Operators of fixed-wing VTOL survey aircraft lose most of their flying day to people driving out to change batteries. They need an autonomous docking station, bolted down outdoors at a fenced site. It receives one aircraft, changes its battery, recharges the spent ones and reports home. One technician with hand tools visits a few times a year. This is a premium product: a saved site visit counts for more than a low price.

The aircraft is fixed and may stand in the weather. It spans 2.03 m and is 0.44 m tall. Its four legs stand 716 mm apart across, 335 mm ahead of the battery's middle and 210 mm behind it. The feet grip with a friction of 0.8. The lower propellers turn 98 mm above the ground. The battery (260 × 110 × 80 mm, 3.5 kg) leaves downward and seats 65 mm above the ground. The aircraft's own latch works while the battery is supported, and its tapered pins gather 6 mm of error.

The maker is a small sheet-metal and machine shop. Moulds are out of reach, and only a few low-cost tools can be paid for.

| Target | Value |
|---|---|
| Volume | 40 a year |
| Footprint | at most 3.5 × 1.8 m |
| Height, aircraft included if it is covered | at most 1.4 m |
| Mass | at most 800 kg |
| Heaviest aircraft | 25 kg, landing at 3 g |
| Person on the deck | 100 kg |
| Landing error | ±200 mm both ways |
| Battery change, touchdown to release | at most 2 min |
| Charged batteries held ready | 3 |
| Supply | 230 V, 5 kW peak |
| Mains outage bridged | 2 h, slower charging allowed |
| Weather | IP55, −20 to +55 °C |
| Wind with doors open for service | 15 m/s |

---

## What the aircraft dictates
The heaviest aircraft resists sliding with 25 × 9.81 × 0.8 = 196 N, so I design each pusher for 200 N. Aircraft and technician together load the deck with 25 × 9.81 × 3 + 981 = 1,717 N; I use 1,750 N. Everything that sweeps the deck must stay below the propellers at 98 mm. The battery leaves downward, so the exchange belongs under the deck.

## Open deck, machinery below

| Question | Chosen | Rejected, and why |
|---|---|---|
| Shelter | open deck | A lid: the deck is 985 mm high, and 440 mm of aircraft takes a cover past 1.4 m |
| Finding the datum | two side bars, then a beam from behind | Funnels under the legs: at friction 0.8 they rise 160 mm in 200 mm, into the propellers |
| Choosing a battery | magazine slides, lift stands still | A travelling lift carries its column and cables back to the opening with every battery |
| Bar drive | ball screw | A belt straight on the motor, with a 16 mm pulley radius, needs 3.2 N m; the motor has 1.9 N m at most |

The deck height follows from the stack. Stored batteries reach 743 mm. The opened flap hangs down to 755 mm, and its hinge and frame lie above that.

## Pushing 25 kg square
The aircraft aims 275 mm behind the datum. The bars square it first, closing up to 932 mm of their 940 mm travel. The beam then brings it forward by up to 550 mm.

The beam is held at its left end. At the right a roller in a channel carries only a share of its weight. It is a 60 × 40 × 3 mm steel tube. With 200 N at the battery, 1,272 mm from its root, it bends 200 × 1,272³ / (3 × 210,000 × 273,900) = 2.4 mm; with its knee I expect 3 mm. The same tube in aluminium would bend about 7 mm, more than the 6 mm that the aircraft's pins gather.

A worm gearbox and an 18 mm radius pinion drive the carriage; half the motor's 1.9 N m is counted at speed: 0.95 N m × 10 × 0.75 / 0.018 m = 396 N. Its two guide blocks stand 230 mm apart and take 200 × 1.41 / 0.23 = 1.2 kN each, with the lever measured from the rack, against 17.8 kN. The beam passes 6 mm over bars and rear rail, too little for a finger. A sensing edge guards its return.

Each bar is a 62 × 10 mm aluminium flat held at its front end. After a landing 200 mm too far back, 200 N midway between front and rear legs load its root with about 194 N m, or 30 MPa. Two M6 screws 40 mm apart would hold only some 36 N m by friction. Two 6 mm dowels 80 mm apart carry the moment instead, at 2.4 kN each.

## One screw axis, four jobs
Both bars, the magazine and the lift share one axis design: an aluminium bed, two 15 mm rails and a 16 mm ball screw.

| Axis | Lead | Available | Limited to |
|---|---|---|---|
| Bars | 5 mm | 0.95 × 2π × 0.9 / 0.005 = 1,070 N | 250 N, 400 N peak |
| Magazine | 10 mm | 530 N | 100 N, 300 N peak |
| Lift | 5 mm | 0.64 × 2π × 0.9 / 0.005 = 720 N | 300 N, 700 N peak |

The lift raises about 8 kg, or 80 N. It has a brake, because a ball screw runs back.

## Through the deck
A flap closes an opening of 130 × 356 mm under the battery. Its weight asks about 2 N m and its seal 50 N × 0.11 m = 5.5 N m; the self-locking gearmotor gives 12 N m. A sliding bolt rated at 2 kN props the free edge under a technician. A drained moat surrounds the opening, and the magazine stands aside while the flap drips.

The lift's jaws grip the battery with up to 200 N. Two cone pegs gather it 4 mm sideways, and the fixed jaw has an 8 mm lead-in. Bars and beam draw back 5 mm as the lift rises, so that the aircraft's pins can finish the alignment. The magazine has four slots. In use one stays empty for the spent battery; the program shows all four filled.

## Deck, frame and water
The pad is 5 mm aluminium on six joists, at most 597 mm apart. With 1,750 N in mid-span on a strip 600 mm wide, the stress is 261,000 / 2,500 = 104 MPa, against a yield near 190 MPa. A welded steel frame carries the deck. Posts and top rails are screwed on afterwards.

A welded stainless tray surrounds the pad and drains through hoses. If its drains block, a weir spills into the cable trough, which has a drain of its own. The battery bay is insulated and cooled; the end bays breathe outside air.

## Making forty a year

| Pieces | Material | Process |
|---|---|---|
| Frame, posts, beam | steel S235 | sawn tube and flat, drilled; floor sheet laser cut; frame and beam welded |
| Doors, outer panels, grilles | aluminium 5052-H32, 1.5–2 mm | laser cut; doors and panels folded; corners of doors and vent panels welded |
| Gutter tray | stainless 304, 1.5 mm | laser cut, folded, welded |
| Top rails, carriage rail, beds | aluminium 6063-T6 | four extruded sections, then machined |
| Pad, borders, joists, drive-box covers | aluminium 5052-H32 | laser cut, folded where needed |
| Saddles, blocks, jaws, bars, flap | aluminium 6061-T6 | milled |
| Magazine tray | aluminium 7075-T6 | milled |
| Hatch and pinion shafts | stainless 420 | turned; flat and keyways milled |
| Battery guides, glides, strikes | acetal | machined |
| Seals, insulation | foam, EPDM | cut |

Extrusion pays where a long piece needs a constant section. Folded pieces keep to straight bends, and most milled ones to plain blocks.

## Power and cables
Four 750 W chargers, a 900 W air conditioner and supplies of 600 W and 350 W come to 4.85 kW before losses. One 48 V, 100 Ah battery holds 4.8 kWh for the backup inverter. Motors, guides, screws, gearboxes, latches and electrics are bought, except for the interlock board. The computer reports home by LTE or satellite; the mast for its antenna isn't in the model yet.

Carriage, lift and magazine each have an energy chain, bent to at least 7.5 times the thickest cable. Stop buttons, door sensors, the sensing edge and a switch on the fence's gate cut the drives through two contactors in series.

## Assembly and service
1. Weld and coat the frame; hang the wired mounting plates.
2. Fit lift and magazine axis, each built on the bench, and align them by shims and slotted feet.
3. Lay in the tray, the bar axes and the carriage rail.
4. Bolt the pad down from below, then fit the bars, the magazine and its batteries.
5. Add partitions, backup supply, air conditioner, drive box and beam.
6. Close with posts, rails, panels and doors.

Four windows under the front border reach the bar axes. The mounting plates face removable rear panels.

## Check against the brief

| Target | Verdict |
|---|---|
| 40 a year | met: no moulds, four extrusion dies |
| Footprint | met: 3.11 × 1.56 m over the feet |
| Height | met: 1.22 m over the drive box; the aircraft is uncovered |
| Mass | to be tested: about 788 kg, of which the frame is 306 kg and backup, climate and controls 132 kg. A second backup battery would add 42 kg, and doors, outer panels and grilles of steel 65 kg: 788 + 42 + 65 = 895 kg. Cables, hoses and paint, about 18 kg, are not in the 788 kg; but its 0.22 m³ of insulation is counted at 150 kg/m³, and closed-cell foam of 50 kg/m³ takes 22 kg off: 788 + 18 − 22 = 784 kg. That is only 16 kg inside the limit on an estimate, so a fully wired station must be weighed |
| 25 kg aircraft | met at the bars: 250 N against 196 N; to be tested at the beam, which has the same 250 N while the legs also rub along the closed bars. Only 250 − 196 = 54 N is left for that, so the bars must ease their grip before the beam pushes; the program's sequence doesn't do so yet |
| 3 g landing, person | to be tested: 104 MPa in the pad at mid-span, but its sag is not worked out, its front strip with the service windows reaches 192 mm past the joists, and the hatch cut-out takes 418 mm out of a 600 mm strip. All three must be worked out before release, and ribs added where the pad is too weak |
| Landing error | met: ±275 mm lengthwise; 266 mm sideways before a wing tip meets the drive box |
| Change in 2 min | to be tested: motions add up to about 72 s, without ramps and latch strokes |
| 3 batteries ready | met: four slots, one kept empty |
| 5 kW peak | to be tested: losses and backup recharging come on top of 4.85 kW, so the computer runs three chargers at most, which leaves 5 − 4.1 = 0.9 kW for both; the backup's charging current must be limited to fit |
| 2 h outage | to be tested: with one charger at full power the backup battery lasts 4.8 kWh / 2.6 kW = 1.8 h, so the computer slows that charger to 0.3 kW: 2 h × (1.85 + 0.3) kW = 4.3 kWh, which leaves 0.5 kWh for what the inverter loses. A cold or aged battery holds less; the charger must then slow further or stop, and a battery that can't give even 2 h × 1.85 kW = 3.7 kWh plus the inverter's losses must be replaced |
| IP55, −20 to +55 °C | to be tested: I estimate 450 W of heat entering the battery bay at 40 °C in sun; 55 °C is not worked out, nor is the electrics' own heat. If the cooler can't carry both, it must grow or the insulation thicken. Dust, water jets and −20 °C are untested too |
| 15 m/s at open doors | to be tested: about 340 N in each stay, and the aluminium doors bend three times as far as steel ones would; the stay's maker must confirm that load |

Some weak spots remain. The backup battery stands in an uncooled bay beside the chargers. This stays open: its temperature at 55 °C outside must be worked out, and if it passes the maker's limit, the battery needs cooled air. The gutters are flat and keep a film of water. Each bar stays a matched set with its riser, arm and saddle. The bars and the beam's front have force limits but no sensing edge, so they rely on the fence. A risk assessment must still show that this is enough; otherwise they need edges too.

The fence alone would leave the technician, who works inside it, beside moving bars. So a safety switch for its gate ships with each station, and a reset button that is mounted outside, out of reach from within. Opening the gate cuts the drives through the same two contactors until it is shut and reset, save for slow service running with the key turned and the enabling button held. The lead of both comes in by its own gland in the floor; it costs each site a cable to the gate.

The switch and its button stand at the fence, so the model below shows only their gland and lead. No site is handed over until its opened gate has been seen to cut the drives.

design.py (build123d, millimetres) builds the pieces and their assembly, and ends with product, the parts list, where each made piece names the folder of its shop programs. Its other words: bodies: what moves as one, the first standing still; joins: how the copies of a body hold; joints: a tree, each at 0 in the pose drawn; stops: copies that meet at the end of a range; loops: pins that close a linkage; couples: gears, screws, belts and cables; cables: drawn only; order: each copy with the way it comes from, and how far; show: about six seconds of the product at work; carries: the load of its use; yearly: how many are made in a year; spec: the ratings, loads, sizes and flows of such a product; drives: what moves each axis; tools: tool points with their payload; tolerances: datums, sizes and fits that matter, by piece. Part 1 of 7:

FILE: design.py
"""Open-deck docking station for a fixed-wing VTOL aircraft."""

import functools
import math
from contextlib import contextmanager

from build123d import *


# ---------------------------------------------------------------- sizes

# Cabinet
LENGTH, DEPTH, TOP = 3000, 1500, 1040
POST, POST_WALL, POST_R = 70, 4, 5
POST_X, POST_Y = (LENGTH - POST) / 2, (DEPTH - POST) / 2
INNER_X, INNER_Y = POST_X - POST / 2, POST_Y - POST / 2  # between the posts
SETBACK, GAP = 3, 4
FACE_X, FACE_Y = LENGTH / 2 - SETBACK, DEPTH / 2 - SETBACK
BASE_TOP, BASE_H, BASE_W, BASE_WALL, BASE_R = 170, 100, 50, 3, 6
EAVES = TOP - POST  # underside of the top rails
FOOT_L, FOOT_W, FOOT_T, ANCHOR_X, ANCHOR_Y = 175, 125, 12, 130, 84
RIB_W, RIB_D = 20, 40
LEG_DRAIN_X, LEG_DRAIN_Z = 23, 10  # behind the rib, and just over the weld to the foot
POST_SCREW_X, POST_SCREW_END = 16, 13
SPIGOT, SPIGOT_WALL, SPIGOT_R, SPIGOT_L = 60, 5, 6, 140
CAP_SPIGOT_L, CAP_LEAD_IN = 30, 2
RAIL_W, RAIL_WALL, PORT_DROP, PORT_WEB = 64, 5, 20, 15
REAR_RAIL_H = 30  # the beam parks above this rail
END_PLATES = {-1: (172, (43, 97, 151)), 1: (118, (38, 92))}  # length, and screws from the cap
END_PLATE_DROP, SIDE_RAIL_SCREW_Y = 30, -545
RAIL_LUG, RAIL_LUG_T, RAIL_LUG_SCREW_Y = 25, 10, 696  # they tie the rear rail to the uprights

# Welded inner frame
MEMBER_W, MEMBER_H, MEMBER_WALL, MEMBER_R = 40, 60, 2, 4
FLOOR_T = 1.5
FLOOR_TOP = BASE_TOP + FLOOR_T
HINGE_X = 815
PAN = 34  # depth of doors and vent panels
FRAME_Y = FACE_Y - PAN - GAP  # front of the uprights
UPRIGHT_D = 30
BAY_Y = FRAME_Y - UPRIGHT_D
HEADER_TOP, HEADER_L = 880, 2870
HEADER_Y = BAY_Y - MEMBER_W / 2
SILL_W, SILL_T = 40, 6
SHIM_D, SHIM_T, WASHER_D, WASHER_T, FOOT_SLOT = 26, 2, 17, 3, (10, 16)  # under track, column and stands; the slots give 5 each way in y
LINTEL_SCREW_XS = (-600, -200, 200, 600)
CROSS_XS = (-1088, -HINGE_X, -218, 302, HINGE_X, 1172)
JOIST_SCREW_YS = (-280, 40, 500)
PARTITION_X, PARTITION_T, PARTITION_TOP, PARTITION_SCREW_ZS = HINGE_X + MEMBER_W / 2, 1.5, 819, (250, 500, 750)
PLATE_W, PLATE_H, PLATE_T, PLATE_Z = 811, 560, 3, 510
PLATE_SCREW_X, PLATE_SCREW_ZS, PILLAR_L, PILLAR_AF, PILLAR_STUD = 10, (265, 545, 735), 85, 10, 12
PLATE_FACE = BAY_Y - PILLAR_L  # the electrics face the rear panels, and are serviced from there

# Doors and panels
SKIN = 2
FRONT_MID, FRONT_H = 570, 794
DOOR_W = HINGE_X - GAP
VENT_W = INNER_X - GAP - HINGE_X - GAP / 2
VENT_X = HINGE_X + GAP / 2 + VENT_W / 2
STRIP_GAP, STRIP_T = (EAVES - BASE_TOP - FRONT_H) / 2, 3.5
VENT_SCREW_XS, VENT_SCREW_IN = (-260, -220, 220, 260), 19
WINDOW_W, WINDOW_H, WINDOW_R, WINDOW_OFF, WINDOW_Z = 330, 255, 12, -8, 178
MESH_PITCH, MESH_HOLE, MESH_COLUMNS, MESH_ROWS = 16, 12, 20, 15
GRILLE_RIM, GRILLE_SCREW_X, GRILLE_SCREW_Y = 6, 304, 224
FILTER_T, STANDOFF_D, PLENUM, FAN_PLATE_T, FAN, FAN_T, FAN_PITCH = 20, 7.1, 40, 1.5, 120, 38, 105
HINGE_W, HINGE_H, HINGE_T, HINGE_Z, KNUCKLE = 86, 70, 3, 261, 14
HINGE_HOLE_X, HINGE_HOLE_Y = 28, 22
LATCH_W, LATCH_H, LATCH_X, LATCH_THROW = 90, 128, 88, 14
LATCH_BODY, LATCH_SCREW, BOLT_W, BOLT_T, BOLT_TIP, BOLT_RAMP = (72, 108), (39, 58), 30, 14, 16, 9  # the ramp stands 35 degrees off the door's way
STRIKE_XS, STRIKE_T, STRIKE_ZS, STRIKE_SCREW_X, STRIKE_SCREW_ZS = (4, 24, 46), 6, (-40, 55), 12, (-28, 35)  # back, lip and wing; z from the middle of the bolts
DOOR_SENSOR_X, DOOR_SENSOR_GAP = 35, 2
DOOR_SWING, STAY_CATCH = 125, 120
STAY_PIVOT, STAY_PIN, STAY_Z, STAY_T, STAY_PIN_D, STAY_PIN_L = (150, 49), (330, 70), 216, 3, 8, 3.4  # inward and rearward from the hinge
STAY_STUD_PITCH, STAY_STUD_Z, STAY_SCREW_PITCH, STAY_SCREW_Z, DOOR_SHIFT = 40, 235, 30, 200, 10
GASKET_T, GASKET_W = 6, 18  # foam, squeezed by a third in the gaps of doors, panels and gutters
FOAM_T, LINING_T, HATCH_FOAM_T, FOAM_ROOM = 25, 20, 10, 20  # closed-cell, round the conditioned bay
END_PANEL_W, REAR_PANEL_W = 2 * (INNER_Y - GAP), (2 * INNER_X - 4 * GAP) / 3
LAP_T, LAP_DEPTH, PANEL_LAP, PANEL_SCREW_IN = 1.5, 17, 26, 14
LAP_GAP, LAP_SEAL_T = 1.6, 2  # rubber, squeezed by a fifth
END_SCREW_YS, REAR_SCREW_XS = (-600, -200, 200, 600), (-400, 0, 400)
STOP_AT, STOP_SEAL_T = (480, 190), 1  # stop button on each end wall

# Deck
PAD_TOP, PAD_T, PAD_X, PAD_W = 985, 5, 42, 2660
PAD_FRONT, PAD_REAR = -657, 678
PAD_UNDER = PAD_TOP - PAD_T
BORDER_T, BORDER_EDGES = 3, ((PAD_FRONT, -558), (650, PAD_REAR))
BORDER_SCREW_XS, BORDER_SCREW_YS = (-1300, -780, -260, 260, 780, 1300), (-620, 665)
BORDER_HOLE_D = 3.6
SERVICE_XS, SERVICE_L, SERVICE_YS = (-1175, -120, 120, 1175), 200, (-640, -568)  # windows under the front border
JOIST_T, JOIST_FLANGE, JOIST_FRONT, JOIST_REAR = 3, 40, -465, 577
GUTTER_T, GUTTER_H, LONG_WALL_H, RIM_H, SPLASH_H = 1.5, 86, 99, 96, 74
GUTTER_FLOOR = HEADER_TOP + GUTTER_T
GUTTER_X, GUTTER_Y, SPLASH_Y = 1480, PAD_REAR, -638.5
RIM_XS, RIM_YS, RIM_SEAL_W = {-1: -1272, 1: 1356}, (-478, 590), 20  # the inner walls, all under the pad
ARM_NOTCH_Y, ARM_NOTCH_Z = -540, 62
SUMP_L, SUMP_W, SUMP_RIM, SUMP_T, SUMP_STUD_XS = 340, 118, 18, 3, (55, 165)  # a bar's motor comes out downward here
DECK_SEAL_T, DECK_SEAL_TOP = 8, 988
HOSES, GROMMET_WALL, GLAND_D = {"Gutter": 25, "Hatch": 18}, 7, 16  # outside diameters
GROMMET_HOLE = HOSES["Hatch"] + GROMMET_WALL

# Centring bars
BAR_X, BAR_W, BAR_T, BAR_L, BAR_Z, BAR_TRAVEL = 1301, 62, 10, 1360, 990, 940
BAR_AXIS_Y, BAR_REACH, BAR_OVERRUN, RISER_Y, RISER_W, RISER_D = -560, 92, 1, -666, 100, 12
RISER_PITCH, RISER_DOWEL_PITCH, DOWEL_D, RISER_DOWEL_L, SADDLE_DOWEL_L = 40, 80, 6, 40, 20
BAR_SCREWS = ((0, 655), (-5, -608), (-17, -608))  # flush heads in its top; x outward from its middle
ARM_T, GLIDE_Y, GLIDE_D, GLIDE_SHANK, GLIDE_L = 10, 625, 20, 8.08, 9

# Screw axis, used for both bars, the lift and the shuttle; x runs from the fixed bearing, z from the bed
LONG, SHORT = 1100, 555  # thread lengths
BED_W, BED_T, BED_HOLE_Y, BED_RIB = 148, 12, 66, 2
BED_HOLE_XS = {LONG: (75, 535, 945), SHORT: (15, 275, 495)}
SCREW_D, SCREW_Z, NUT_D, NUT_PCD = 16, 32, 28, 38
GUIDE_Y, GUIDE_START, GUIDE_END = 45, 20, 10
BLOCK_W, BLOCK_H, MOTOR_BLOCK_L, END_BLOCK_L, END_BLOCK_H = 60, 62, 68, 20, 52
KEY_HOLE_XS, KEY_HOLE_D = (-53, -37), 10  # a key reaches the coupling from either side and from below
BLOCK_SCREW_Y, MOTOR_BLOCK_SCREW_XS, RETAINER, RETAINER_T, RETAINER_PITCH = 22, (-22, -44), 48, 4, 34
SADDLE_W, SADDLE_TOP, SADDLE_BOSS, SADDLE_UNDER, SADDLE_DOWEL_X = 126, 64, 52, 2, 50
OVER_LIPS, LIP_H, LIP_PLAY = 134, 4, 0.05  # the long saddle's shoulders for its blocks
SADDLE_LS, BLOCK_XS, LOAD_XS = {LONG: 120, SHORT: 60}, {LONG: (-31, 31), SHORT: (0,)}, {LONG: 31, SHORT: 22}  # four blocks bear the bars' overhang
HOME_GAP, HOME_SENSOR_X, STOP_SCREW_Y, END_BUFFER_Z, RETAINER_GAP = 25, 14, -21, 10, 0.1
HOMES = {thread: HOME_GAP + length / 2 for thread, length in SADDLE_LS.items()}
NEMA23, NEMA23_PITCH, NEMA23_PILOT = 56.4, 47.14, 38.1  # NEMA 23 flange
NEMA17, NEMA17_PITCH, NEMA17_PILOT = 42.3, 31, 22  # NEMA 17 flange
SENSOR_L, SENSOR_W, SENSOR_T, SENSOR_PITCH = 30, 18, 10, 16
# profile rails: width, height, waist, hole pitch, screw, counterbore and its depth
RAILS = {12: (12, 8, 10, 25, 3, 6, 4.5), 15: (15, 15, 11, 60, 4, 7.5, 5.3), 20: (20, 17.5, 14.6, 60, 5, 9.5, 8.5)}
# their blocks: top, gap, width, length, steel length, hole pitch along and across, thread and its depth
BLOCKS = {12: (13, 3, 27, 45.4, 32.4, 20, 20, 3, 3.5), 15: (28, 4.3, 34, 61.4, 39.4, 26, 26, 4, 5), 20: (30, 4.6, 44, 77.5, 50.5, 36, 32, 5, 6)}

# Battery exchanger
DOCK_X, DOCK_Y = 10, -110  # middle of the pack in the docked aircraft
PACK_W, PACK_L, PACK_H, PACK_DOCKED = 110, 260, 80, 1050
LIFT_TRAVEL, LIFT_Y, LIFT_Z, TABLE_TOP = 455, 126, 380, 606
LIFT_DOCKED = PACK_DOCKED - TABLE_TOP  # 11 short of the buffer; the height is taught on site
COLUMN_W, COLUMN_D, COLUMN_WALL, COLUMN_R, COLUMN_TOP, COLUMN_FOOT_T = 160, 80, 4, 6, 940, 8
COLUMN_XS, COLUMN_YS = (-60, 80), (122, 234)
LIFT_FOOT_T, LIFT_ARM_T, LIFT_ARM_YS, LIFT_ARM_ZS = 12, 20, (68, 92, 116), (-20, 0, 20)
TABLE_W, TABLE_T, TABLE_FRONT, TABLE_REAR, JAW_SENSOR_Y, PACK_SENSOR_AT = 70, 12, -178, 150, -169, (-25, -90)
JAW_W, JAW_T, JAW_H, JAW_TRAVEL = 40, 12, 14, 20
JAW_CLOSED, FIXED_JAW_FACE, FIXED_JAW_Y, JAW_LEAD_IN = 17, PACK_L / 2 + 0.2, 144, 8  # the jaw grips with travel to spare
JAW_FACE = -PACK_L / 2 - JAW_CLOSED
JAW_RAIL_Y, JAW_RAIL_L, JAW_BLOCK_Y, JAW_SCREW_Z, JAW_MOTOR_Y = -87, 70, -99, -50, -40
JAW_BRACKET_T, JAW_BRACKET_W, JAW_BRACKET_PITCH = 8, 50, 36
CONTACT_Y, CONTACT_PITCH, CONTACT_ROWS, PIN_D, PAD_D = 34, 22, 16, 6, 14  # a row for the current, and one for the pack's data and thermistor
CONE_PEG_AT, CONE_PEG_D, CONE_PEG_H, CONE_PEG_TIP, CONE_PEG_SHANK = (22, 100), 12, 13, 3, 10  # they gather the pack by 4 each way in x, before hook and contacts reach it
SHUTTLE_Y, SHUTTLE_X, SHUTTLE_RANGE = -400, -595, (-600, 340)
STAND_TOP, STAND_PLATE_T, STAND_PLATE_L, STAND_PLATE_W = 571, 8, 166, 70
STAND_XS = tuple(SHUTTLE_X + x for x in BED_HOLE_XS[LONG])
SLOTS, SLOT_PITCH, SLOT_W, TRAY_T, TRAY_REAR, SLOT_FRONT = 4, 160, 84, 8, 32, -310
TRAY_X = DOCK_X + SLOT_PITCH / 2
TRAY_Z = STAND_TOP + BED_T + SADDLE_TOP
SLOT_XS = tuple((k - (SLOTS - 1) / 2) * SLOT_PITCH for k in range(SLOTS))
GUIDE_W, GUIDE_L, GUIDE_H, LEDGE_T, LEDGE_W, LEAD_IN = 32, 284, 24, 8, 14, 3
GUIDE_SCREW_X, GUIDE_SCREW_Y, GUIDE_PIN_X, GUIDE_PIN_Y, PEG_Y, PEG_L = 24, 100, 8, 60, 105, 16
CATCH_W, CATCH_L, CATCH_H, CATCH_TRAVEL = 40, 236, 18, 10  # the aircraft's pack latch
CATCH_CONE_Y, CATCH_CONE_D, CATCH_CONE_TIP, CATCH_CONE_LS, CATCH_CONE_PLAY = 105, 14, 2, (8, 21), 0.2  # its two pins: straight to 8, and coned to 21
BAY_PLAY, BAY_FLARE, YIELD = 3, 6, 5  # beside the pack; bars and beam draw back by 5, so that the cones can shift the aircraft
CATCH_HOOK_Y, CATCH_HOOK_W, CATCH_STEM, CATCH_FOOT, CATCH_DROP, CATCH_FOOT_T = 50, 16, (-5, 3), 13, 11, 4
PACK_STORED = TRAY_Z + TRAY_T + LEDGE_T
PACK_LIFT, TAKE_OFF = PACK_DOCKED - PACK_STORED, 500
HATCH_W, HATCH_L, HATCH_Y, HATCH_R, HATCH_GAP, HATCH_RIM = 130, 356, -132, 12, 3, 10
HATCH_AXIS_X, HATCH_AXIS_Z, HATCH_SWING, HATCH_SEAL_T = 110, -45, 90, 4  # from the middle of the hatch's top face
HATCH_FRAME_XS, HANGER_Y, HATCH_FRAME_T = (-120, 150), 225, 22
SEAT_MARGIN, LAND_MARGIN, MOAT_MARGINS, MOAT_DEPTH = 6, 14, (19, 31), 16  # outward from the opening
WEEP_W, WEEP_DEPTH, MOAT_DRAIN_Y, MOAT_DRAIN_D = 6, 3.5, 120, 10
HATCH_STUD_XS, HATCH_STUD_YS, HATCH_STUD_SEAT = (-108, 110), (-190, -70, 70, 190), 5
HATCH_T, LUG_Y, LUG_T, LUG_XS, HANGER_T, HANGER_SCREW_X, HATCH_SENSOR_AT = 13, 168, 12, (22, 48), 5, 32, (137, 144)
HATCH_SHAFT_D, HATCH_PIN_D, HATCH_PIN_L, BUSH_D, HATCH_MOTOR_T, HATCH_END_PLAY = 12, 4, 24, 14, 36, 0.2
LOCK_X, LOCK_L, LOCK_Z, LOCK_BOLT_D, LOCK_PLAY, LOCK_THROW, LOCK_EAR_T, LOCK_SCREW = -80, 65, 13, 10, 0.5, 16, 3, (-27, 24)

# Carriage rail, box and beam
TRACK_X, TRACK_L, TRACK_H, TRACK_W, TRACK_WEB, TRACK_FOOT = -1358, 1344, 148, 106, 52, 150
TRACK_GROOVES, TRACK_BOLT_X, TRACK_UNDER = (-26, 0, 26), 66, GUTTER_FLOOR + SHIM_T
CARRIAGE_TRAVEL = 1000
BOX_Y, BOX_Z, BOX_LEFT, BOX_RIGHT, BOX_L, BOX_H, BOX_SEAM = 360, 1046, -117, 83, 260, 172, 43
WALL_T, BOX_BASE_T, CHEEK_T, PROW, PROW_W, PROW_H = 8, 10, 10, 21, 10, 82
CHEEK_X = TRACK_WEB / 2 + BLOCKS[20][0]
GUARD_X, GUARD_T = -70, 8
TRACK_RAIL_Z, TRACK_RAIL_L, TRACK_BLOCK_YS = 993, 1340, (40, 270)
MODULE, PINION_TEETH, RACK, RACK_Z, RACK_L, RACK_Y = 1.5, 24, 20, 948, 1100, 65
RACK_SCREW_YS = (-500, -250, 0, 250, 500)
PINION_R = MODULE * PINION_TEETH / 2
PINION_X, PINION_Y = -(TRACK_WEB / 2 + RACK - MODULE + PINION_R), 205
WORM_OFFSET, WORM_RATIO, GEARBOX_T, GEARBOX_PCD, GEARBOX_FLANGE = 30, 10, 56, 65, 55  # size 030 worm gearbox
MOTOR_X, MOTOR_Z = PINION_X + WORM_OFFSET, 102
PLUG_SEAT, PLUG_DEPTH, STAND_D, STAND_BORE, STAND_REGISTER = 56.09, 8, 79, 28, 55.1
BEZEL_AF, BEZEL_T, PLUG_D, PLUG_H, BEZEL_PCD = 96, 10, 64, 18, 80
BEAM_W, BEAM_H, BEAM_WALL, BEAM_R, BEAM_Y, BEAM_RIGHT = 60, 40, 3, 3, 710, 1352
BEAM_Z = BOX_Z - BEAM_H / 2
TONGUE_L, TONGUE_SCREWS, TONGUE_PLAY, KNEE_T, KNEE_DROP, KNEE_YS = 100, (25, 80), 1, 30, 1, (-250, -150, -50)
CHANNEL_STOP_T, END_STOP_GROOVES = 6, (-21, 21)
CHANNEL, CHANNEL_WALL, CHANNEL_TOP, CHANNEL_SCREW_YS, CHANNEL_SET = 30, 3, 1033, (-600, -300, 0, 300, 600), 2
EDGE_H, EDGE_D, EDGE_XS = 14, 20, (-1290, 1400)  # sensing edge behind the beam
ROLLER_D, ROLLER_W, ROLLER_Y, ROLLER_STUD_L, ROLLER_THREAD, SHOE_ARM = 22, 12, -60, 23, 12, 14  # KR22 track roller, stud M10 x 1
END_STOP_X, END_STOP_W, END_STOP_FRONT, END_STOP_L, END_STOP_H, END_STOP_PITCH = -1348, 116, -722, 60, 42, 84
BUFFER_D, BUFFER_H, REAR_STOP_Y = 15, 15, 650

# Energy chains: height, width and bend radius, and where their fixed ends stand
CHAINS, CHAIN_END_L, CHAIN_ARM_T = {"Carriage": (14, 30, 63), "Lift": (22, 32, 55), "Magazine": (22, 50, 225)}, 30, 3  # 7.5 times the thickest cable or more
CARRIAGE_CHAIN_AT, MAGAZINE_CHAIN_AT = (-1459, -84), (-15, -515)
CHAIN_ARM_Z, RUNNER_W, RUNNER_T, RUNNER_L = 958, 30, 8, 580  # the carriage's chain hangs under its arm, and lies on a runner
KERB_X, KERB_H, WEIR_L, WEIR_H = -1440, 45, 80, 17  # the kerb parts its trough from the gutter
LIFT_CHAIN_X, LIFT_CHAIN_ZS, LIFT_CHAIN_L = -100, (630, 420), 265  # it hangs behind the magazine; fixed and moving end, and length without the bend

# Equipment
RACK_XS, RACK_YS = (950, 1300), (-280, 234)
RACK_X, RACK_MID = sum(RACK_XS) / 2, sum(RACK_YS) / 2
MODULE_W, MODULE_D, BATTERY_H, UPS_H, RACK_T = 442, 450, 133, 89, 3  # 19 inch rack modules, 3U and 2U
FLOOR_MEMBER_XS = sorted({*RACK_XS, *(-x for x in RACK_XS), *STAND_XS, *COLUMN_XS})
FLOOR_MEMBER_YS = (SHUTTLE_Y - BED_HOLE_Y, SHUTTLE_Y + BED_HOLE_Y, *RACK_YS, COLUMN_YS[0])
COOLER_H, COOLER_DUCTS, DUCT_W, DUCT_H, COOLER_DRAIN = 450, (290, 520), 300, 110, (130, -257, 80)
CHARGER_YS, CHARGER_Z, CHARGER_W, CHARGER_H, CHARGER_D = (-390, -220, -50, 120), 670, 130, 230, 60
FIRE_AT, FIRE_PITCH = {-1: (240, 765), 1: (-625, 620)}, (340, 60)  # the left partition carries those of the middle bay, and the right one those of the right bay
SMOKE_AT, SMOKE_D = {-1: (-480, 740), 1: (400, 760)}, 92
PASS_Y, PASS_ZS, FIRE_PASS_Z, CHARGER_PASS, UPS_PASS = 650, (300, 370, 440, 620, 700, 780), 580, (85, 700), (-330, 300)  # grommets in the partitions
INLETS = ((787, -470), (-614, 659))  # mains and mast
GATE_INLET = (-202.5, 662)  # under the safety relay, for the lead from the fence's gate
EXHAUST_AT, ENABLE_AT = (RACK_MID, FLOOR_TOP + COOLER_H / 2 - FRONT_MID), (-560, 660)
SHORT_DIN_L, LONG_DIN_L, DOOR_DIN_AT = 200, 600, (-490, 480)  # isolator and service key stand just inside the right door
OUTLET_Y, OUTLET_SLOT, OUTLET_PITCH, OUTLET_COUNT = 465, (105, 8), (115, 15), (2, 19)  # the fans' air leaves by the right one, and the cooler draws by the left
EARTH_STUD_L, FLANGE_EARTH, PANEL_EARTH, WALL_EARTH, PAD_EARTH = 12, (-150, 19), (200, -365), (450, 260), (700, 540)  # press-in studs; the pad's is welded

# Aircraft, from the middle of its pack, z from the pad
STATION_X, FRONT_STATION, REAR_STATION, BOOM_Z, BOOM_D = 358, -335, 210, 77, 22
PROP_R, LEG_D, POD_D = 203, 24, 60
WING_EDGE, WING_Z = -40, 177
# fuselage: y, half width, underside, top
FUSELAGE = [(-372, 5, 90, 100), (-362, 21, 79, 113), (-340, 41, 69, 132), (-305, 63, 63, 154), (-255, 84, 60, 180), (-195, 101, 59, 203), (-130, 112, 57, 217),
            (-60, 117, 57, 225), (10, 112, 57, 226), (80, 99, 58, 223), (150, 81, 68, 215), (210, 66, 88, 204), (260, 52, 112, 192), (290, 30, 136, 180)]
# wing: span station, leading edge set back, chord, thickness
WING = [(0, 0, 240, 28), (100, 0, 235, 27), (358, 0, 205, 23), (985, 0, 120, 14), (1005, 3, 104, 11), (1015, 12, 70, 6)]
ROOT_FAIRING = [(0, -24, 280, 46), (95, -20, 268, 42), (112, -7, 246, 33), (126, -1, 234, 28)]
TAIL_Y, TAIL_X, TAIL_Z, TAIL_TOP_X, TAIL_TOP, TAIL_CHORD, TAIL_T = 485, 408, 215, 280, 430, 95, 20
SKID_X, SKID_YS, SKID_D = 250, (-240, 175), 22

# Fasteners
PITCH = {3: 0.5, 4: 0.7, 5: 0.8, 6: 1, 8: 1.25, 10: 1.5}
CLEAR = {3: 3.4, 4: 4.5, 5: 5.5, 6: 6.6, 8: 9, 10: 11}
CAP_HEAD = {3: (5.5, 2.5), 4: (7, 3), 5: (8.5, 4), 6: (10, 5), 8: (13, 6)}  # diameter, key
BUTTON_HEAD = {3: (5.7, 1.65, 2), 4: (7.6, 2.2, 2.5), 5: (9.5, 2.75, 3), 6: (10.5, 3.3, 4)}  # diameter, height, key
COUNTERBORE = {3: 6.5, 4: 8, 5: 10, 6: 11, 8: 15}
SINK = 2.24  # ISO 10642 head, in diameters
NUTS = {5: (8, 5, 11.8), 6: (10, 6, 14.2)}  # DIN 6923: across flats, height, flange
CLINCH_NUTS = {3: (4.2, 6.3, 1.5), 4: (5.4, 7.9, 2), 5: (6.4, 8.7, 2), 6: (8.75, 11, 4)}  # hole, body, height
RIVET_NUTS, RIVET_NUT_HEAD = {5: (7, 9.8, 5.5), 6: (9, 11.2, 6.5)}, 0.5  # hole, length as set, thread; depth of the sunk head
BEARINGS = {6000: (10, 26, 8), 6001: (12, 28, 8), 6002: (15, 32, 9)}  # bore, outside, width

X, Y, Z = Vector(1, 0, 0), Vector(0, 1, 0), Vector(0, 0, 1)
SIDES = (-1, 1)
ON_BASE = (Align.CENTER, Align.CENTER, Align.MIN)
CUT = Mode.SUBTRACT


# ---------------------------------------------------------------- features

def at(origin, z=Z, x=None):
    """A place whose own z, and x if given, point these ways."""
    return Plane(origin=origin, z_dir=z, x_dir=x).location


def grid(xs, ys, zs):
    return [(x, y, z) for x in xs for y in ys for z in zs]


def both(size, middle=0):
    return (middle - size, middle + size)


def ring_of(diameter, z=0, centre=(0, 0)):
    """Four places on a bolt circle, at 45 degrees."""
    half = diameter / 2 * math.sqrt(0.5)
    return grid(both(half, centre[0]), both(half, centre[1]), [z])


def block(xs, ys, zs, mode=Mode.ADD):
    with Locations((sum(xs) / 2, sum(ys) / 2, sum(zs) / 2)):
        Box(abs(xs[1] - xs[0]), abs(ys[1] - ys[0]), abs(zs[1] - zs[0]), mode=mode)


def rounds(points, way, d, length, mode=Mode.ADD):
    with Locations(*[at(p, way) for p in points]):
        Cylinder(d / 2, length, align=ON_BASE, mode=mode)


def holes(points, way, d, depth):
    rounds(points, way, d, depth, CUT)


def tapped(points, way, d, depth):
    """Blind threads; the core is drilled three pitches deeper."""
    holes(points, way, d, depth)
    holes(points, way, d - PITCH[d], depth + 3 * PITCH[d])


def counterbored(points, way, d, depth, sink):
    holes(points, way, CLEAR[d], depth)
    holes(points, way, COUNTERBORE[d], sink)


def chamfered(points, way, d, size):
    """A 45 degree lead-in on the mouth of a hole of diameter d."""
    with Locations(*[at(p, way) for p in points]):
        Cone(d / 2 + size, d / 2, size, align=ON_BASE, mode=CUT)


def countersunk(points, way, d, depth, clear=None):
    clear = clear or CLEAR[d]
    holes(points, way, clear, depth)
    chamfered(points, way, clear, (SINK * d - clear) / 2)


def rivet_holes(points, way, d, wall):
    """Seats for rivet nuts with flush heads."""
    holes(points, way, RIVET_NUTS[d][0], wall)
    chamfered(points, way, RIVET_NUTS[d][0], RIVET_NUT_HEAD)


def prism(outline, plane, amount, mode=Mode.ADD):
    """Extrudes corners (u, v) or (u, v, radius) from a plane."""
    with BuildSketch(plane) as sketch:
        add(Face(Wire.make_polygon([corner[:2] for corner in outline])))
        for u, v, radius in (corner for corner in outline if len(corner) == 3):
            fillet(sketch.vertices().sort_by_distance((u, v, 0))[0], radius)
    extrude(sketch.sketch, amount, dir=plane.z_dir, mode=mode)


def oblong(us, vs, radius=0):
    return [(u, v, radius) if radius else (u, v) for u, v in ((us[0], vs[0]), (us[1], vs[0]), (us[1], vs[1]), (us[0], vs[1]))]


def mirrored(half):
    """A whole outline from its right half, given from bottom to top."""
    return [*half, *[(-corner[0], *corner[1:]) for corner in half[::-1]]]


def across(axis, start):
    """The plane across an axis; its u and v are the next two axes (X: y, z; Y: z, x; Z: x, y)."""
    normal, u = {"X": (X, Y), "Y": (Y, Z), "Z": (Z, X)}[axis]
    return Plane(origin=normal * start, x_dir=u, z_dir=normal)


def side_view(y):
    """Sketches in x and z; extrudes toward -y."""
    return Plane.XZ.offset(-y)


def tube(axis, span, w, h, wall, radius=0):
    prism(oblong(both(w / 2), both(h / 2), radius), across(axis, span[0]), span[1] - span[0])
    prism(oblong(both(w / 2 - wall), both(h / 2 - wall), max(radius - wall, 0)), across(axis, span[0]), span[1] - span[0], CUT)


def turned(profile, mode=Mode.ADD, plane=Plane.XY):
    """Revolves corners (r, z) about the plane's z."""
    with BuildSketch(Plane(origin=plane.origin, x_dir=plane.x_dir, z_dir=-plane.y_dir)) as sketch:
        with BuildLine():
            Polyline(*profile, close=True)
        make_face()
    revolve(sketch.sketch, Axis(plane.origin, plane.z_dir), mode=mode)


def flange(edge, out, half, t, height, up=Z, wider=0):
    """A square bend of inside radius t and its leg. edge: the middle of the face that the leg stands off, at the outside of the leg."""
    along = out.cross(up)
    plane = Plane(origin=Vector(edge) - along * half, x_dir=out, z_dir=along)
    with BuildSketch(plane) as bend:
        with Locations((-2 * t, 2 * t)):
            Circle(2 * t)
            Circle(t, mode=CUT)
            Rectangle(2 * t, 2 * t, align=(Align.MIN, Align.MAX), mode=Mode.INTERSECT)
    extrude(bend.sketch, 2 * half, dir=along)
    prism(oblong((-t, 0), (2 * t, height)), plane.offset(-wider), 2 * (half + wider))


def pan(xs, ys, t, depth):
    """A sheet with four flanges."""
    # Their inner edges meet, and the corners are welded tight; those seams are neither drawn nor listed
    mid_x, mid_y, half_x, half_y = sum(xs) / 2, sum(ys) / 2, (xs[1] - xs[0]) / 2 - 2 * t, (ys[1] - ys[0]) / 2 - 2 * t
    block(both(half_x, mid_x), both(half_y, mid_y), (0, t))
    for side, x, y in zip(SIDES, xs, ys):
        flange((x, mid_y, 0), X * side, half_y, t, depth, wider=t - 0.2)
        flange((mid_x, y, 0), Y * side, half_x, t, depth, wider=t - 0.2)


def angle(half, t, leg, height):
    """An angle along y: one leg lies on z = 0 toward -x, the other stands at x = 0."""
    block((-leg, -2 * t), both(half), (0, t))
    flange((0, 0, 0), X, half, t, height)


def rod(a, b, d):
    rounds([a], Vector(b) - Vector(a), d, (Vector(b) - Vector(a)).length)


# ---------------------------------------------------------------- welded frame

def corner_holes(z, size, d, depth, shift=0):
    """Two holes in each outer face of a corner tube."""
    holes(grid(both(POST_SCREW_X, shift), [-size / 2], [z]), Y, d, depth)
    holes(grid([-size / 2], both(POST_SCREW_X, shift), [z]), X, d, depth)


def make_foot():
    with BuildPart() as foot:
        prism(oblong(both(FOOT_L / 2), both(FOOT_W / 2), 12), Plane.XY, FOOT_T)
        holes(grid(both(ANCHOR_X / 2), both(ANCHOR_Y / 2), [0]), Z, 14, FOOT_T)  # M12 anchors
    return foot.part


def make_leg():
    with BuildPart() as leg:
        tube("Z", (0, BASE_TOP - FOOT_T), POST, POST, POST_WALL, POST_R)
        corner_holes(BASE_TOP - FOOT_T - POST_SCREW_END, POST, CLEAR[5], POST_WALL)
        holes([(LEG_DRAIN_X, POST / 2, LEG_DRAIN_Z)], -Y, CLEAR[6], POST_WALL)  # in an inner face, it drains post and leg
    return leg.part


def make_leg_rib():
    with BuildPart() as rib:
        block(both(RIB_W / 2), both(RIB_D / 2), (0, BASE_TOP - BASE_H - FOOT_T))
    return rib.part


VENT_SCREWS = [side * VENT_X + x for side in SIDES for x in VENT_SCREW_XS]
REAR_PANEL_XS = [k * (REAR_PANEL_W + GAP) for k in (-1, 0, 1)]
REAR_SCREWS = [middle + x for middle in REAR_PANEL_XS for x in REAR_SCREW_XS]


def base_face_holes(xs):
    return grid(xs, [-BASE_W / 2], [BASE_H / 2 - PANEL_SCREW_IN])


def base_top_holes(xs):
    return grid(xs, [VENT_SCREW_IN - BASE_W / 2], [BASE_H / 2])


def base_rail(half, face_xs=(), top_xs=()):
    """Along x, its outer face toward -y."""
    with BuildPart() as rail:
        tube("X", both(half), BASE_W, BASE_H, BASE_WALL, BASE_R)
        if face_xs:
            rivet_holes(base_face_holes(face_xs), Y, 5, BASE_WALL)
        if top_xs:
            rivet_holes(base_top_holes(top_xs), -Z, 5, BASE_WALL)
        holes([(0, 0, -BASE_H / 2)], Z, CLEAR[6], BASE_WALL)  # vent
    return rail.part


def make_front_base_rail():
    return base_rail(INNER_X, top_xs=VENT_SCREWS)


def make_rear_base_rail():
    return base_rail(INNER_X, face_xs=REAR_SCREWS)


def make_end_base_rail():
    return base_rail(INNER_Y, face_xs=END_SCREW_YS)


def member(axis, half, points, bolts=()):
    """A tube on edge, with seats for M6 rivet nuts in its top face, and holes for bolts that are put in from below."""
    with BuildPart() as bar:
        tube(axis, both(half), *((MEMBER_W, MEMBER_H) if axis == "X" else (MEMBER_H, MEMBER_W)), MEMBER_WALL, MEMBER_R)
        rivet_holes([(x, y, MEMBER_H / 2) for x, y in points], -Z, 6, MEMBER_WALL)
        if bolts:
            holes([(x, y, MEMBER_H / 2) for x, y in bolts], -Z, CLEAR[6], MEMBER_WALL)
            holes([(x, y, -MEMBER_H / 2) for x, y in bolts], Z, 13, MEMBER_WALL)  # head and driver pass
    return bar.part


def make_floor_member():
    return member("Y", FACE_Y - BASE_W, [(0, y) for y in FLOOR_MEMBER_YS])


def make_cross_member():
    return member("Y", BAY_Y - MEMBER_W, [(0, y) for y in both(BED_HOLE_Y, BAR_AXIS_Y)], [(0, y) for y in JOIST_SCREW_YS])


BAR_SADDLE = HOMES[LONG] + BAR_TRAVEL - BAR_OVERRUN  # where the saddle of a parked bar stands on its screw
BAR_AXIS_XS = {side: PAD_X + side * (BAR_X - BAR_REACH - BAR_SADDLE) for side in SIDES}
BAR_BED_SCREWS = [(x, y) for x in BED_HOLE_XS[LONG][::2] for y in both(BED_HOLE_Y)]
BAR_BED_NUTS = [(BAR_AXIS_XS[side] + side * x, BAR_AXIS_Y + y) for side in SIDES for x, y in BAR_BED_SCREWS]
RIGHT_GUTTER_X = (RIM_XS[1] + GUTTER_X) / 2
HEADER_SCREWS = [(x, 0) for x in (*both(TRACK_BOLT_X, TRACK_X), RIGHT_GUTTER_X)]


def make_front_header():
    return member("X", HEADER_L / 2, HEADER_SCREWS)


def make_rear_header():
    return member("X", HEADER_L / 2, HEADER_SCREWS)


def make_upright():
    with BuildPart() as upright:
        tube("Z", (0, EAVES - FLOOR_TOP), MEMBER_W, UPRIGHT_D, MEMBER_WALL, MEMBER_R)
        for side in SIDES:  # partition
            rivet_holes(grid([side * MEMBER_W / 2], [0], [z - FLOOR_TOP for z in PARTITION_SCREW_ZS]), X * -side, 5, MEMBER_WALL)
        rivet_holes(grid(both(PLATE_SCREW_X), [-UPRIGHT_D / 2], [z - FLOOR_TOP for z in PLATE_SCREW_ZS]), Y, 5, MEMBER_WALL)
    return upright.part


def make_rail_lug():
    with BuildPart() as lug:
        block(both(RAIL_LUG / 2), both(RAIL_LUG / 2), (-RAIL_LUG_T, 0))
        holes([(0, 0, 0)], -Z, CLEAR[5], RAIL_LUG_T)
    return lug.part


STAY_SCREW_XS = both(STAY_SCREW_PITCH / 2)


def make_door_sill():
    with BuildPart() as sill:
        block(both(HINGE_X - MEMBER_W / 2), (0, SILL_T), both(SILL_W / 2))
        holes(grid([x + u for x in both(HINGE_X - STAY_PIN[0]) for u in STAY_SCREW_XS], [0], [STAY_SCREW_Z - FLOOR_TOP - SILL_W / 2]), Y, 5, SILL_T)
    return sill.part


def make_door_lintel():
    with BuildPart() as lintel:
        tube("X", both(HINGE_X - MEMBER_W / 2), UPRIGHT_D, MEMBER_W, MEMBER_WALL, MEMBER_R)
        holes(grid(LINTEL_SCREW_XS, [0], [MEMBER_W / 2]), -Z, CLEAR[5], MEMBER_WALL)
        holes(grid(LINTEL_SCREW_XS, [0], [-MEMBER_W / 2]), Z, 11, MEMBER_WALL)  # head and driver pass
    return lintel.part


LINTEL_UNDER = EAVES - MEMBER_W


def make_mullion():
    with BuildPart() as mullion:  # from the height of the bolts
        block(both(SILL_W / 2), (0, SILL_T), (FLOOR_TOP + SILL_W - FRONT_MID, LINTEL_UNDER - FRONT_MID))
        holes(grid(both(STRIKE_SCREW_X), [0], STRIKE_SCREW_ZS), Y, 5, SILL_T)
    return mullion.part


def make_mullion_rib():
    with BuildPart() as rib:  # makes a T of the mullion, and ties it to the header: 100 N at a latch bend them by 0.1
        block(both(SILL_T / 2), (SILL_T, UPRIGHT_D), (FLOOR_TOP - FRONT_MID, LINTEL_UNDER - FRONT_MID))
    return rib.part


DOOR_SENSOR_Z = BOLT_W / 2 + DOOR_SENSOR_GAP + SENSOR_L / 2


def make_strike():
    """Lies behind the mullion, and is turned over for the other door. Its wing holds a sensor, whose whole end face looks down on the latch bolt."""
    (back, lip, wing), (low, high), under = STRIKE_XS, STRIKE_ZS, BOLT_W / 2 + DOOR_SENSOR_GAP
    with BuildPart() as strike:
        prism([(back, low), (lip, low), (lip, under, 4), (wing, under), (wing, high), (back, high)], side_view(STRIKE_T / 2), STRIKE_T)
        holes(grid([STRIKE_SCREW_X], [STRIKE_T / 2], STRIKE_SCREW_ZS), -Y, CLEAR[5], STRIKE_T)
        holes(grid([DOOR_SENSOR_X], [STRIKE_T / 2], both(SENSOR_PITCH / 2, DOOR_SENSOR_Z)), -Y, 3, STRIKE_T)
    return strike.part


STAND_SCREWS = grid(STAND_XS, both(BED_HOLE_Y, SHUTTLE_Y), [0])
COLUMN_SCREWS = grid(COLUMN_XS, COLUMN_YS, [0])
RACK_SCREWS = {side: grid([side * x for x in RACK_XS], RACK_YS, [0]) for side in SIDES}
DRAINS = {"left": (-1422, 530), "rear": (-1240, 612), "right": (1410, 590), "overflow": (CARRIAGE_CHAIN_AT[0], 590), "sump": (10, -590)}
FLOOR_DRAINS = {"Gutter": [(x, y, 0) for x, (_, y) in zip((-1422, -1350, 1410, -1410, 10), DRAINS.values())],
                "Hatch": [(-110, -620, 0), (-145, -620, 0), (COOLER_DRAIN[0] - RACK_X, -350, 0)]}  # the last is for the cooler's condensate
BAY_DRAIN, BAY_DRAIN_D = (-250, -110, 0), 12
FLOOR_SCREWS = [*STAND_SCREWS, *COLUMN_SCREWS, *RACK_SCREWS[-1], *RACK_SCREWS[1]]
OUTLETS = [at((x, OUTLET_Y, FLOOR_T), Z, Y) for x in both(RACK_X)]
EARTH_STUDS = {"earth bar": (652, 660), "pad": PAD_EARTH, "left door": (-770, -600), "right door": (770, -600), "left vents": (-1010, -660), "right vents": (1010, -660),
               "left wall": (-785, 390), "right wall": (785, 390), "panel 1": (-1420, 300), "panel 2": (1420, -300), **{f"panel {k}": (round(x) + 300, 690) for k, x in enumerate(REAR_PANEL_XS, 3)}}


def chain_screws(kind):
    """In the tongue of a chain's end bracket, which lies on z = 0; the chain leaves its face x = 0 toward +x."""
    return grid([-CHAIN_END_L + 6], both(CHAINS[kind][1] / 2 - 5), [0])


MAGAZINE_CHAIN_SCREWS = [(MAGAZINE_CHAIN_AT[0] - x, MAGAZINE_CHAIN_AT[1] + y, 0) for x, y, _ in chain_screws("Magazine")]


def make_floor():
    reach, notch_x, notch_y = FACE_X - PAN - GAP, INNER_X - 0.5, INNER_Y - 0.5
    quarter = [(notch_x, -FRAME_Y - 3), (notch_x, -notch_y), (reach, -notch_y)]
    with BuildPart() as floor:
        prism(mirrored([*quarter, *[(x, -y) for x, y in quarter[::-1]]]), Plane.XY, FLOOR_T)
        holes(FLOOR_SCREWS, Z, 11, FLOOR_T)  # the rivet nuts pass
        with Locations(*[outlet.position for outlet in OUTLETS]):
            with GridLocations(*OUTLET_PITCH, *OUTLET_COUNT):
                Box(*OUTLET_SLOT, 2 * FLOOR_T, mode=CUT)
        rivet_holes(placed(OUTLETS, GRILLE_SCREWS), -Z, 5, FLOOR_T)
        holes([(*inlet, 0) for inlet in INLETS], Z, 32.5, FLOOR_T)  # M32 glands
        holes([(*GATE_INLET, 0)], Z, GLAND_D + 0.2, FLOOR_T)
        for kind, points in FLOOR_DRAINS.items():
            holes(points, Z, HOSES[kind] + GROMMET_WALL, FLOOR_T)
        holes([BAY_DRAIN], Z, BAY_DRAIN_D + 0.2, FLOOR_T)
        holes(MAGAZINE_CHAIN_SCREWS, Z, CLINCH_NUTS[4][0], FLOOR_T)
        holes([(*stud, 0) for stud in EARTH_STUDS.values()], Z, 5, FLOOR_T)  # press-in studs
    return floor.part


# ---------------------------------------------------------------- posts and top rails

SPIGOT_SHIFT = (POST - 2 * POST_WALL - SPIGOT) / 2  # the screws draw it into the outer corner


def make_spigot():
    with BuildPart() as spigot:
        tube("Z", both(SPIGOT_L / 2), SPIGOT, SPIGOT, SPIGOT_WALL, SPIGOT_R)
        for z in both(POST_SCREW_END):
            corner_holes(z, SPIGOT, 5, SPIGOT_WALL, SPIGOT_SHIFT)
    return spigot.part


def make_post():
    with BuildPart() as post:
        tube("Z", (0, EAVES - BASE_TOP), POST, POST, POST_WALL, POST_R)
        for z in (POST_SCREW_END, EAVES - BASE_TOP - POST_SCREW_END):
            corner_holes(z, POST, CLEAR[5], POST_WALL)
    return post.part


CAP_SINK = 9
PORT_ZS = {"X": POST / 2 - PORT_DROP, "Y": POST / 2}  # above the eaves


def corner_cap(side):
    """Its outer faces look toward -y and, by its side, x. The spigot has 2 mm of room in the post, and its screws draw it into the outer corner."""
    middle = Vector(side * SPIGOT_SHIFT, -SPIGOT_SHIFT, 0)
    with BuildPart() as cap:
        prism(oblong(both(POST / 2), both(POST / 2), 3), Plane.XY, POST)
        prism(oblong(both(SPIGOT / 2, middle.X), both(SPIGOT / 2, middle.Y), SPIGOT_R), Plane.XY.offset(-CAP_SPIGOT_L), CAP_SPIGOT_L)
        chamfer(cap.edges().group_by(Axis.Z)[0], CAP_LEAD_IN)
        for way, lateral, z in ((X * -side, Y, PORT_ZS["X"]), (Y, X, PORT_ZS["Y"])):
            counterbored([Z * z - way * POST / 2], way, 8, POST, CAP_SINK)
            tapped([lateral * s - way * (POST / 2 - POST_WALL) - Z * POST_SCREW_END for s in both(POST_SCREW_X)], way, 5, 9)
        tapped([(0, 0, POST)], -Z, 6, 12)  # carries a rain cover in transport
    return cap.part


def make_corner_cap():
    return corner_cap(-1)


def make_mirrored_corner_cap():
    return corner_cap(1)


def rail_section(height):
    """Outline, voids and screw ports of a top rail, about its middle."""
    inside, roof, web = RAIL_W / 2 - RAIL_WALL, height / 2 - RAIL_WALL, PORT_WEB / 2
    if height == POST:
        void, ports = [(web, -roof), (inside, -roof), (inside, roof), (2.5, roof), (2.5, 12), (web, 7)], (0, -PORT_DROP)
    else:
        void, ports = oblong((web, inside), both(roof)), (0,)
    return oblong(both(RAIL_W / 2), both(height / 2), 2), [void, [(-u, v) for u, v in void[::-1]]], ports


def top_rail(half, height, port, outer_xs=(), outer_z=0, under=(), inner_xs=(), top=(), sunk=()):
    """Along x, its outer face toward -y; the ends are tapped in one port."""
    outline, voids, ports = rail_section(height)
    with BuildPart() as rail:
        prism(outline, across("X", -half), 2 * half)
        for void in voids:
            prism(void, across("X", -half), 2 * half, CUT)
        holes(grid([-half], [0], ports), X, 6.8, 2 * half)
        for side in SIDES:
            holes([(side * half, 0, port)], X * -side, 8, 24)
        holes(grid(outer_xs, [-RAIL_W / 2], [outer_z]), Y, 5, RAIL_WALL)
        if under:
            holes([(x, y, -height / 2) for x, y in under], Z, 5, RAIL_WALL)
        if inner_xs:
            holes(grid(inner_xs, [RAIL_W / 2], [CHANNEL_TOP - CHANNEL / 2 - EAVES - height / 2]), -Y, 5, RAIL_WALL)
        if top:
            holes([(x, y, height / 2) for x, y in top], -Z, 5, RAIL_WALL)
        if sunk:
            holes([(x, y, height / 2) for x, y in sunk], -Z, 4, RAIL_WALL)
            chamfered([(x, y, height / 2) for x, y in sunk], -Z, 4, (SINK - 1) * 4 / 2)
    return rail.part


END_PLATE_SCREWS = [side * (INNER_X - x) for side in SIDES for x in END_PLATES[side][1]]

FRONT_RAIL_SCREW = INNER_X - END_PLATES[1][0] - 20
END_STOP_Y = -POST_Y + 17
END_STOP_SCREWS = [(x, END_STOP_Y) for x in both(END_STOP_PITCH / 2, END_STOP_X)]
CHANNEL_STOP_X, CHANNEL_STOP_PITCH = INNER_X - 42, 50
CHANNEL_STOP_SCREWS = [(x, END_STOP_Y) for x in both(CHANNEL_STOP_PITCH / 2, CHANNEL_STOP_X)]
END_PLATE_TOPS = {side: [(side * (INNER_X - x), -735) for x in (END_PLATES[side][1][0], END_PLATES[side][1][-1])] for side in SIDES}
FRONT_UPRIGHT_XS, REAR_UPRIGHT_XS = both(HINGE_X), (-HINGE_X, 0, HINGE_X)
RAIL_LUG_XS = [x - math.copysign(MEMBER_W + RAIL_LUG, x) / 2 for x in REAR_UPRIGHT_XS]
SIDE_RAIL_SCREW_IN = 18  # from the middle of the rail; its head is flush, as the drive box passes over it


def make_front_rail():
    top = [(x, y + POST_Y) for x, y in END_STOP_SCREWS + CHANNEL_STOP_SCREWS + END_PLATE_TOPS[-1] + END_PLATE_TOPS[1]]
    under = [*[(x, VENT_SCREW_IN - RAIL_W / 2) for x in VENT_SCREWS], *[(x, POST_Y - FRAME_Y + UPRIGHT_D / 2) for x in LINTEL_SCREW_XS]]
    return top_rail(INNER_X, POST, -PORT_DROP, [*END_PLATE_SCREWS, FRONT_RAIL_SCREW], POST / 2 - END_PLATE_DROP, under, top=top)


def make_rear_rail():
    return top_rail(INNER_X, REAR_RAIL_H, 0, REAR_SCREWS, PANEL_SCREW_IN - REAR_RAIL_H / 2, [(-x, POST_Y - RAIL_LUG_SCREW_Y) for x in RAIL_LUG_XS])


def make_left_rail():
    return top_rail(INNER_Y, POST, 0, END_SCREW_YS, PANEL_SCREW_IN - POST / 2, sunk=[(-SIDE_RAIL_SCREW_Y, SIDE_RAIL_SCREW_IN)])


def make_right_rail():
    return top_rail(INNER_Y, POST, 0, END_SCREW_YS, PANEL_SCREW_IN - POST / 2, inner_xs=CHANNEL_SCREW_YS, sunk=[(SIDE_RAIL_SCREW_Y, SIDE_RAIL_SCREW_IN)])


def end_plate(side, top_screws):
    """Laps the front rail's face and top; y runs along the rail from the plate's middle, x up."""
    length, screws = END_PLATES[side]
    middle = side * (INNER_X - length / 2)
    with BuildPart() as plate:
        angle(length / 2 - 0.5, SKIN, POST + SKIN - 1, RAIL_W + SKIN)
        holes([(-SKIN - END_PLATE_DROP, side * (INNER_X - x) - middle, 0) for x in screws], Z, CLEAR[5], SKIN)
        holes([(0, x - middle, y + FACE_Y + SKIN) for x, y in top_screws + END_PLATE_TOPS[side]], -X, CLEAR[5], SKIN)
    return plate.part


def make_left_end_plate():
    return end_plate(-1, END_STOP_SCREWS)


def make_right_end_plate():
    return end_plate(1, CHANNEL_STOP_SCREWS)


# ---------------------------------------------------------------- doors and panels; the outer face lies on z = 0

DOOR_HINGE_U = DOOR_W / 2 + GAP / 2  # hinge line, from the middle of the door
DOOR_LATCH_U = LATCH_X - HINGE_X / 2
DOOR_STAY_STUDS = grid(both(STAY_STUD_PITCH / 2, DOOR_HINGE_U - STAY_PIVOT[0]), both(FRONT_MID - STAY_STUD_Z), [0])  # one sheet serves both sides, so the upper pair only fills its holes
VENT_HINGE_U = VENT_W / 2 + GAP / 2
HINGE_HOLE_VS = [v for z in both(HINGE_Z) for v in both(HINGE_HOLE_Y, z)]
LATCH_SCREWS = grid(both(LATCH_SCREW[0]), both(LATCH_SCREW[1]), [0])
GRILLE_SCREWS = grid(both(GRILLE_SCREW_X / 2), both(GRILLE_SCREW_Y / 2), [0])


def make_door():
    with BuildPart() as door:
        pan(both(DOOR_W / 2), both(FRONT_H / 2), SKIN, PAN)
        prism(oblong(both(LATCH_BODY[0] / 2 + 0.5, DOOR_LATCH_U), both(LATCH_BODY[1] / 2 + 0.5), 6), Plane.XY, SKIN, CUT)
        holes([(DOOR_LATCH_U + u, v, 0) for u, v, _ in LATCH_SCREWS], Z, CLEAR[4], SKIN)
        holes(DOOR_STAY_STUDS, Z, 5, SKIN)  # press-in studs
        holes([(DOOR_W / 2, *FLANGE_EARTH)], -X, 5, SKIN)  # press-in earth stud
        holes(grid([DOOR_HINGE_U - HINGE_HOLE_X], HINGE_HOLE_VS, [0]), Z, CLINCH_NUTS[6][0], SKIN)
    return door.part


def make_door_insulation():
    with BuildPart() as foam:
        block((-DOOR_W / 2 + 6, DOOR_HINGE_U - HINGE_W / 2), both(FRONT_H / 2 - 6), (0, FOAM_T))
        block((-DOOR_W / 2, DOOR_LATCH_U + LATCH_W / 2 + 10), both(LATCH_H / 2 + 10), (0, FOAM_T), CUT)
        for side in SIDES:  # the stay's bracket
            block(both(60, DOOR_HINGE_U - STAY_PIVOT[0]), (side * (FRONT_MID - STAY_STUD_Z - 25), side * FRONT_H / 2), (0, FOAM_T), CUT)
    return foam.part


def make_door_gasket():
    with BuildPart() as gasket:  # on the hinge side it goes on under the vent panel's edge
        block((-HINGE_X / 2, HINGE_X / 2 + GASKET_W), both(FRONT_H / 2 + 1), (0, GASKET_T))
        prism(oblong(both(HINGE_X / 2 - GASKET_W), both(FRONT_H / 2 - GASKET_W), 6), Plane.XY, GASKET_T, CUT)
    return gasket.part


def window_outline():
    """With an ear at each corner for the grille's screws."""
    wide, high, ear_u, ear_v = WINDOW_W / 2 - GRILLE_RIM, WINDOW_H / 2 - GRILLE_RIM, GRILLE_SCREW_X / 2 - 9, GRILLE_SCREW_Y / 2 - 9
    return mirrored([(ear_u, -high), (ear_u, -ear_v, 4), (wide, -ear_v), (wide, ear_v), (ear_u, ear_v, 4), (ear_u, high)])


def make_vent_panel():
    with BuildPart() as panel:
        pan(both(VENT_W / 2), both(FRONT_H / 2), SKIN, PAN)
        for z in both(WINDOW_Z):
            prism(window_outline(), Plane(origin=(WINDOW_OFF, z, 0)), SKIN, CUT)
            holes([(WINDOW_OFF + u, z + v, 0) for u, v, _ in GRILLE_SCREWS], Z, STANDOFF_D, SKIN)  # press-in standoffs
        holes(grid([VENT_HINGE_U - HINGE_HOLE_X], HINGE_HOLE_VS, [0]), Z, CLINCH_NUTS[6][0], SKIN)
        holes([(VENT_W / 2, *FLANGE_EARTH)], -X, 5, SKIN)  # press-in earth stud
        for side in SIDES:
            holes(grid(VENT_SCREW_XS, [side * FRONT_H / 2], [VENT_SCREW_IN]), Y * -side, CLEAR[5], SKIN)
    return panel.part


def make_vent_strip():
    with BuildPart() as strip:
        block(both(VENT_W / 2), (4, PAN), (0, STRIP_T))
        holes(grid(VENT_SCREW_XS, [VENT_SCREW_IN], [0]), Z, CLEAR[5], STRIP_T)
    return strip.part


def make_grille():
    corners = {(i, j) for i in (0, MESH_COLUMNS - 1) for j in (0, MESH_ROWS - 1)}
    meshes = [((i - (MESH_COLUMNS - 1) / 2) * MESH_PITCH, (j - (MESH_ROWS - 1) / 2) * MESH_PITCH)
              for i in range(MESH_COLUMNS) for j in range(MESH_ROWS) if (i, j) not in corners]
    with BuildSketch() as rim:
        RectangleRounded(WINDOW_W, WINDOW_H, WINDOW_R)
    squares = [Wire.make_polygon(oblong(both(MESH_HOLE / 2, u), both(MESH_HOLE / 2, v))) for u, v in meshes]
    circles = [Wire.make_circle(CLEAR[5] / 2, Plane(origin=point)) for point in GRILLE_SCREWS]
    with BuildPart() as grille:
        extrude(Face(rim.wire(), squares + circles), SKIN, dir=Z, clean=False)
    return grille.part


def make_filter_mat():
    with BuildPart() as mat:  # comes out through the window, once the outer grille is off
        prism(window_outline(), Plane.XY, FILTER_T)
    return mat.part


FAN_SCREWS = grid(both(FAN_PITCH / 2), both(FAN_PITCH / 2), [0])


def make_fan_plate():
    with BuildPart() as plate:  # a plenum, so that the fan draws through the whole mat
        pan(both(WINDOW_W / 2), both(WINDOW_H / 2), FAN_PLATE_T, PLENUM + FAN_PLATE_T)
        holes([(0, 0, 0)], Z, FAN - 4, FAN_PLATE_T)
        holes(GRILLE_SCREWS, Z, CLEAR[5], FAN_PLATE_T)
        holes(FAN_SCREWS, Z, CLINCH_NUTS[4][0], FAN_PLATE_T)
    return plate.part


OPENING_H = EAVES - BASE_TOP
PANEL_SCREW_VS = both(OPENING_H / 2 + PANEL_SCREW_IN)


def lap_panel(width, screw_us, cut_outs=(), window=None):
    """Laps base rail and top rail; its upright edges are folded in between them."""
    edge, half = width / 2 - 2 * LAP_T, OPENING_H / 2 - 3
    with BuildPart() as panel:
        block(both(edge), both(half), (0, LAP_T))
        block(both(edge - LAP_T), both(OPENING_H / 2 + PANEL_LAP), (0, LAP_T))
        for side in SIDES:
            flange((side * width / 2, 0, 0), X * side, half, LAP_T, LAP_DEPTH)
        holes(grid(screw_us, PANEL_SCREW_VS, [0]), Z, CLEAR[5], LAP_T)
        for point, d in ((PANEL_EARTH, 5), *cut_outs):
            holes([(*point, 0)], Z, d, LAP_T)
        if window:
            prism(window_outline(), Plane(origin=(*window, 0)), LAP_T, CUT)
            holes([(window[0] + u, window[1] + v, 0) for u, v, _ in GRILLE_SCREWS], Z, CLINCH_NUTS[5][0], LAP_T)
    return panel.part


def make_end_panel():
    return lap_panel(END_PANEL_W, END_SCREW_YS, [(STOP_AT, 22.3)])


def make_exhaust_panel():
    return lap_panel(END_PANEL_W, END_SCREW_YS, [(STOP_AT, 22.3)], EXHAUST_AT)


EXHAUST_W, EXHAUST_H, EXHAUST_WALL = WINDOW_W + 12, WINDOW_H + 12, 6  # the cooler's spigot
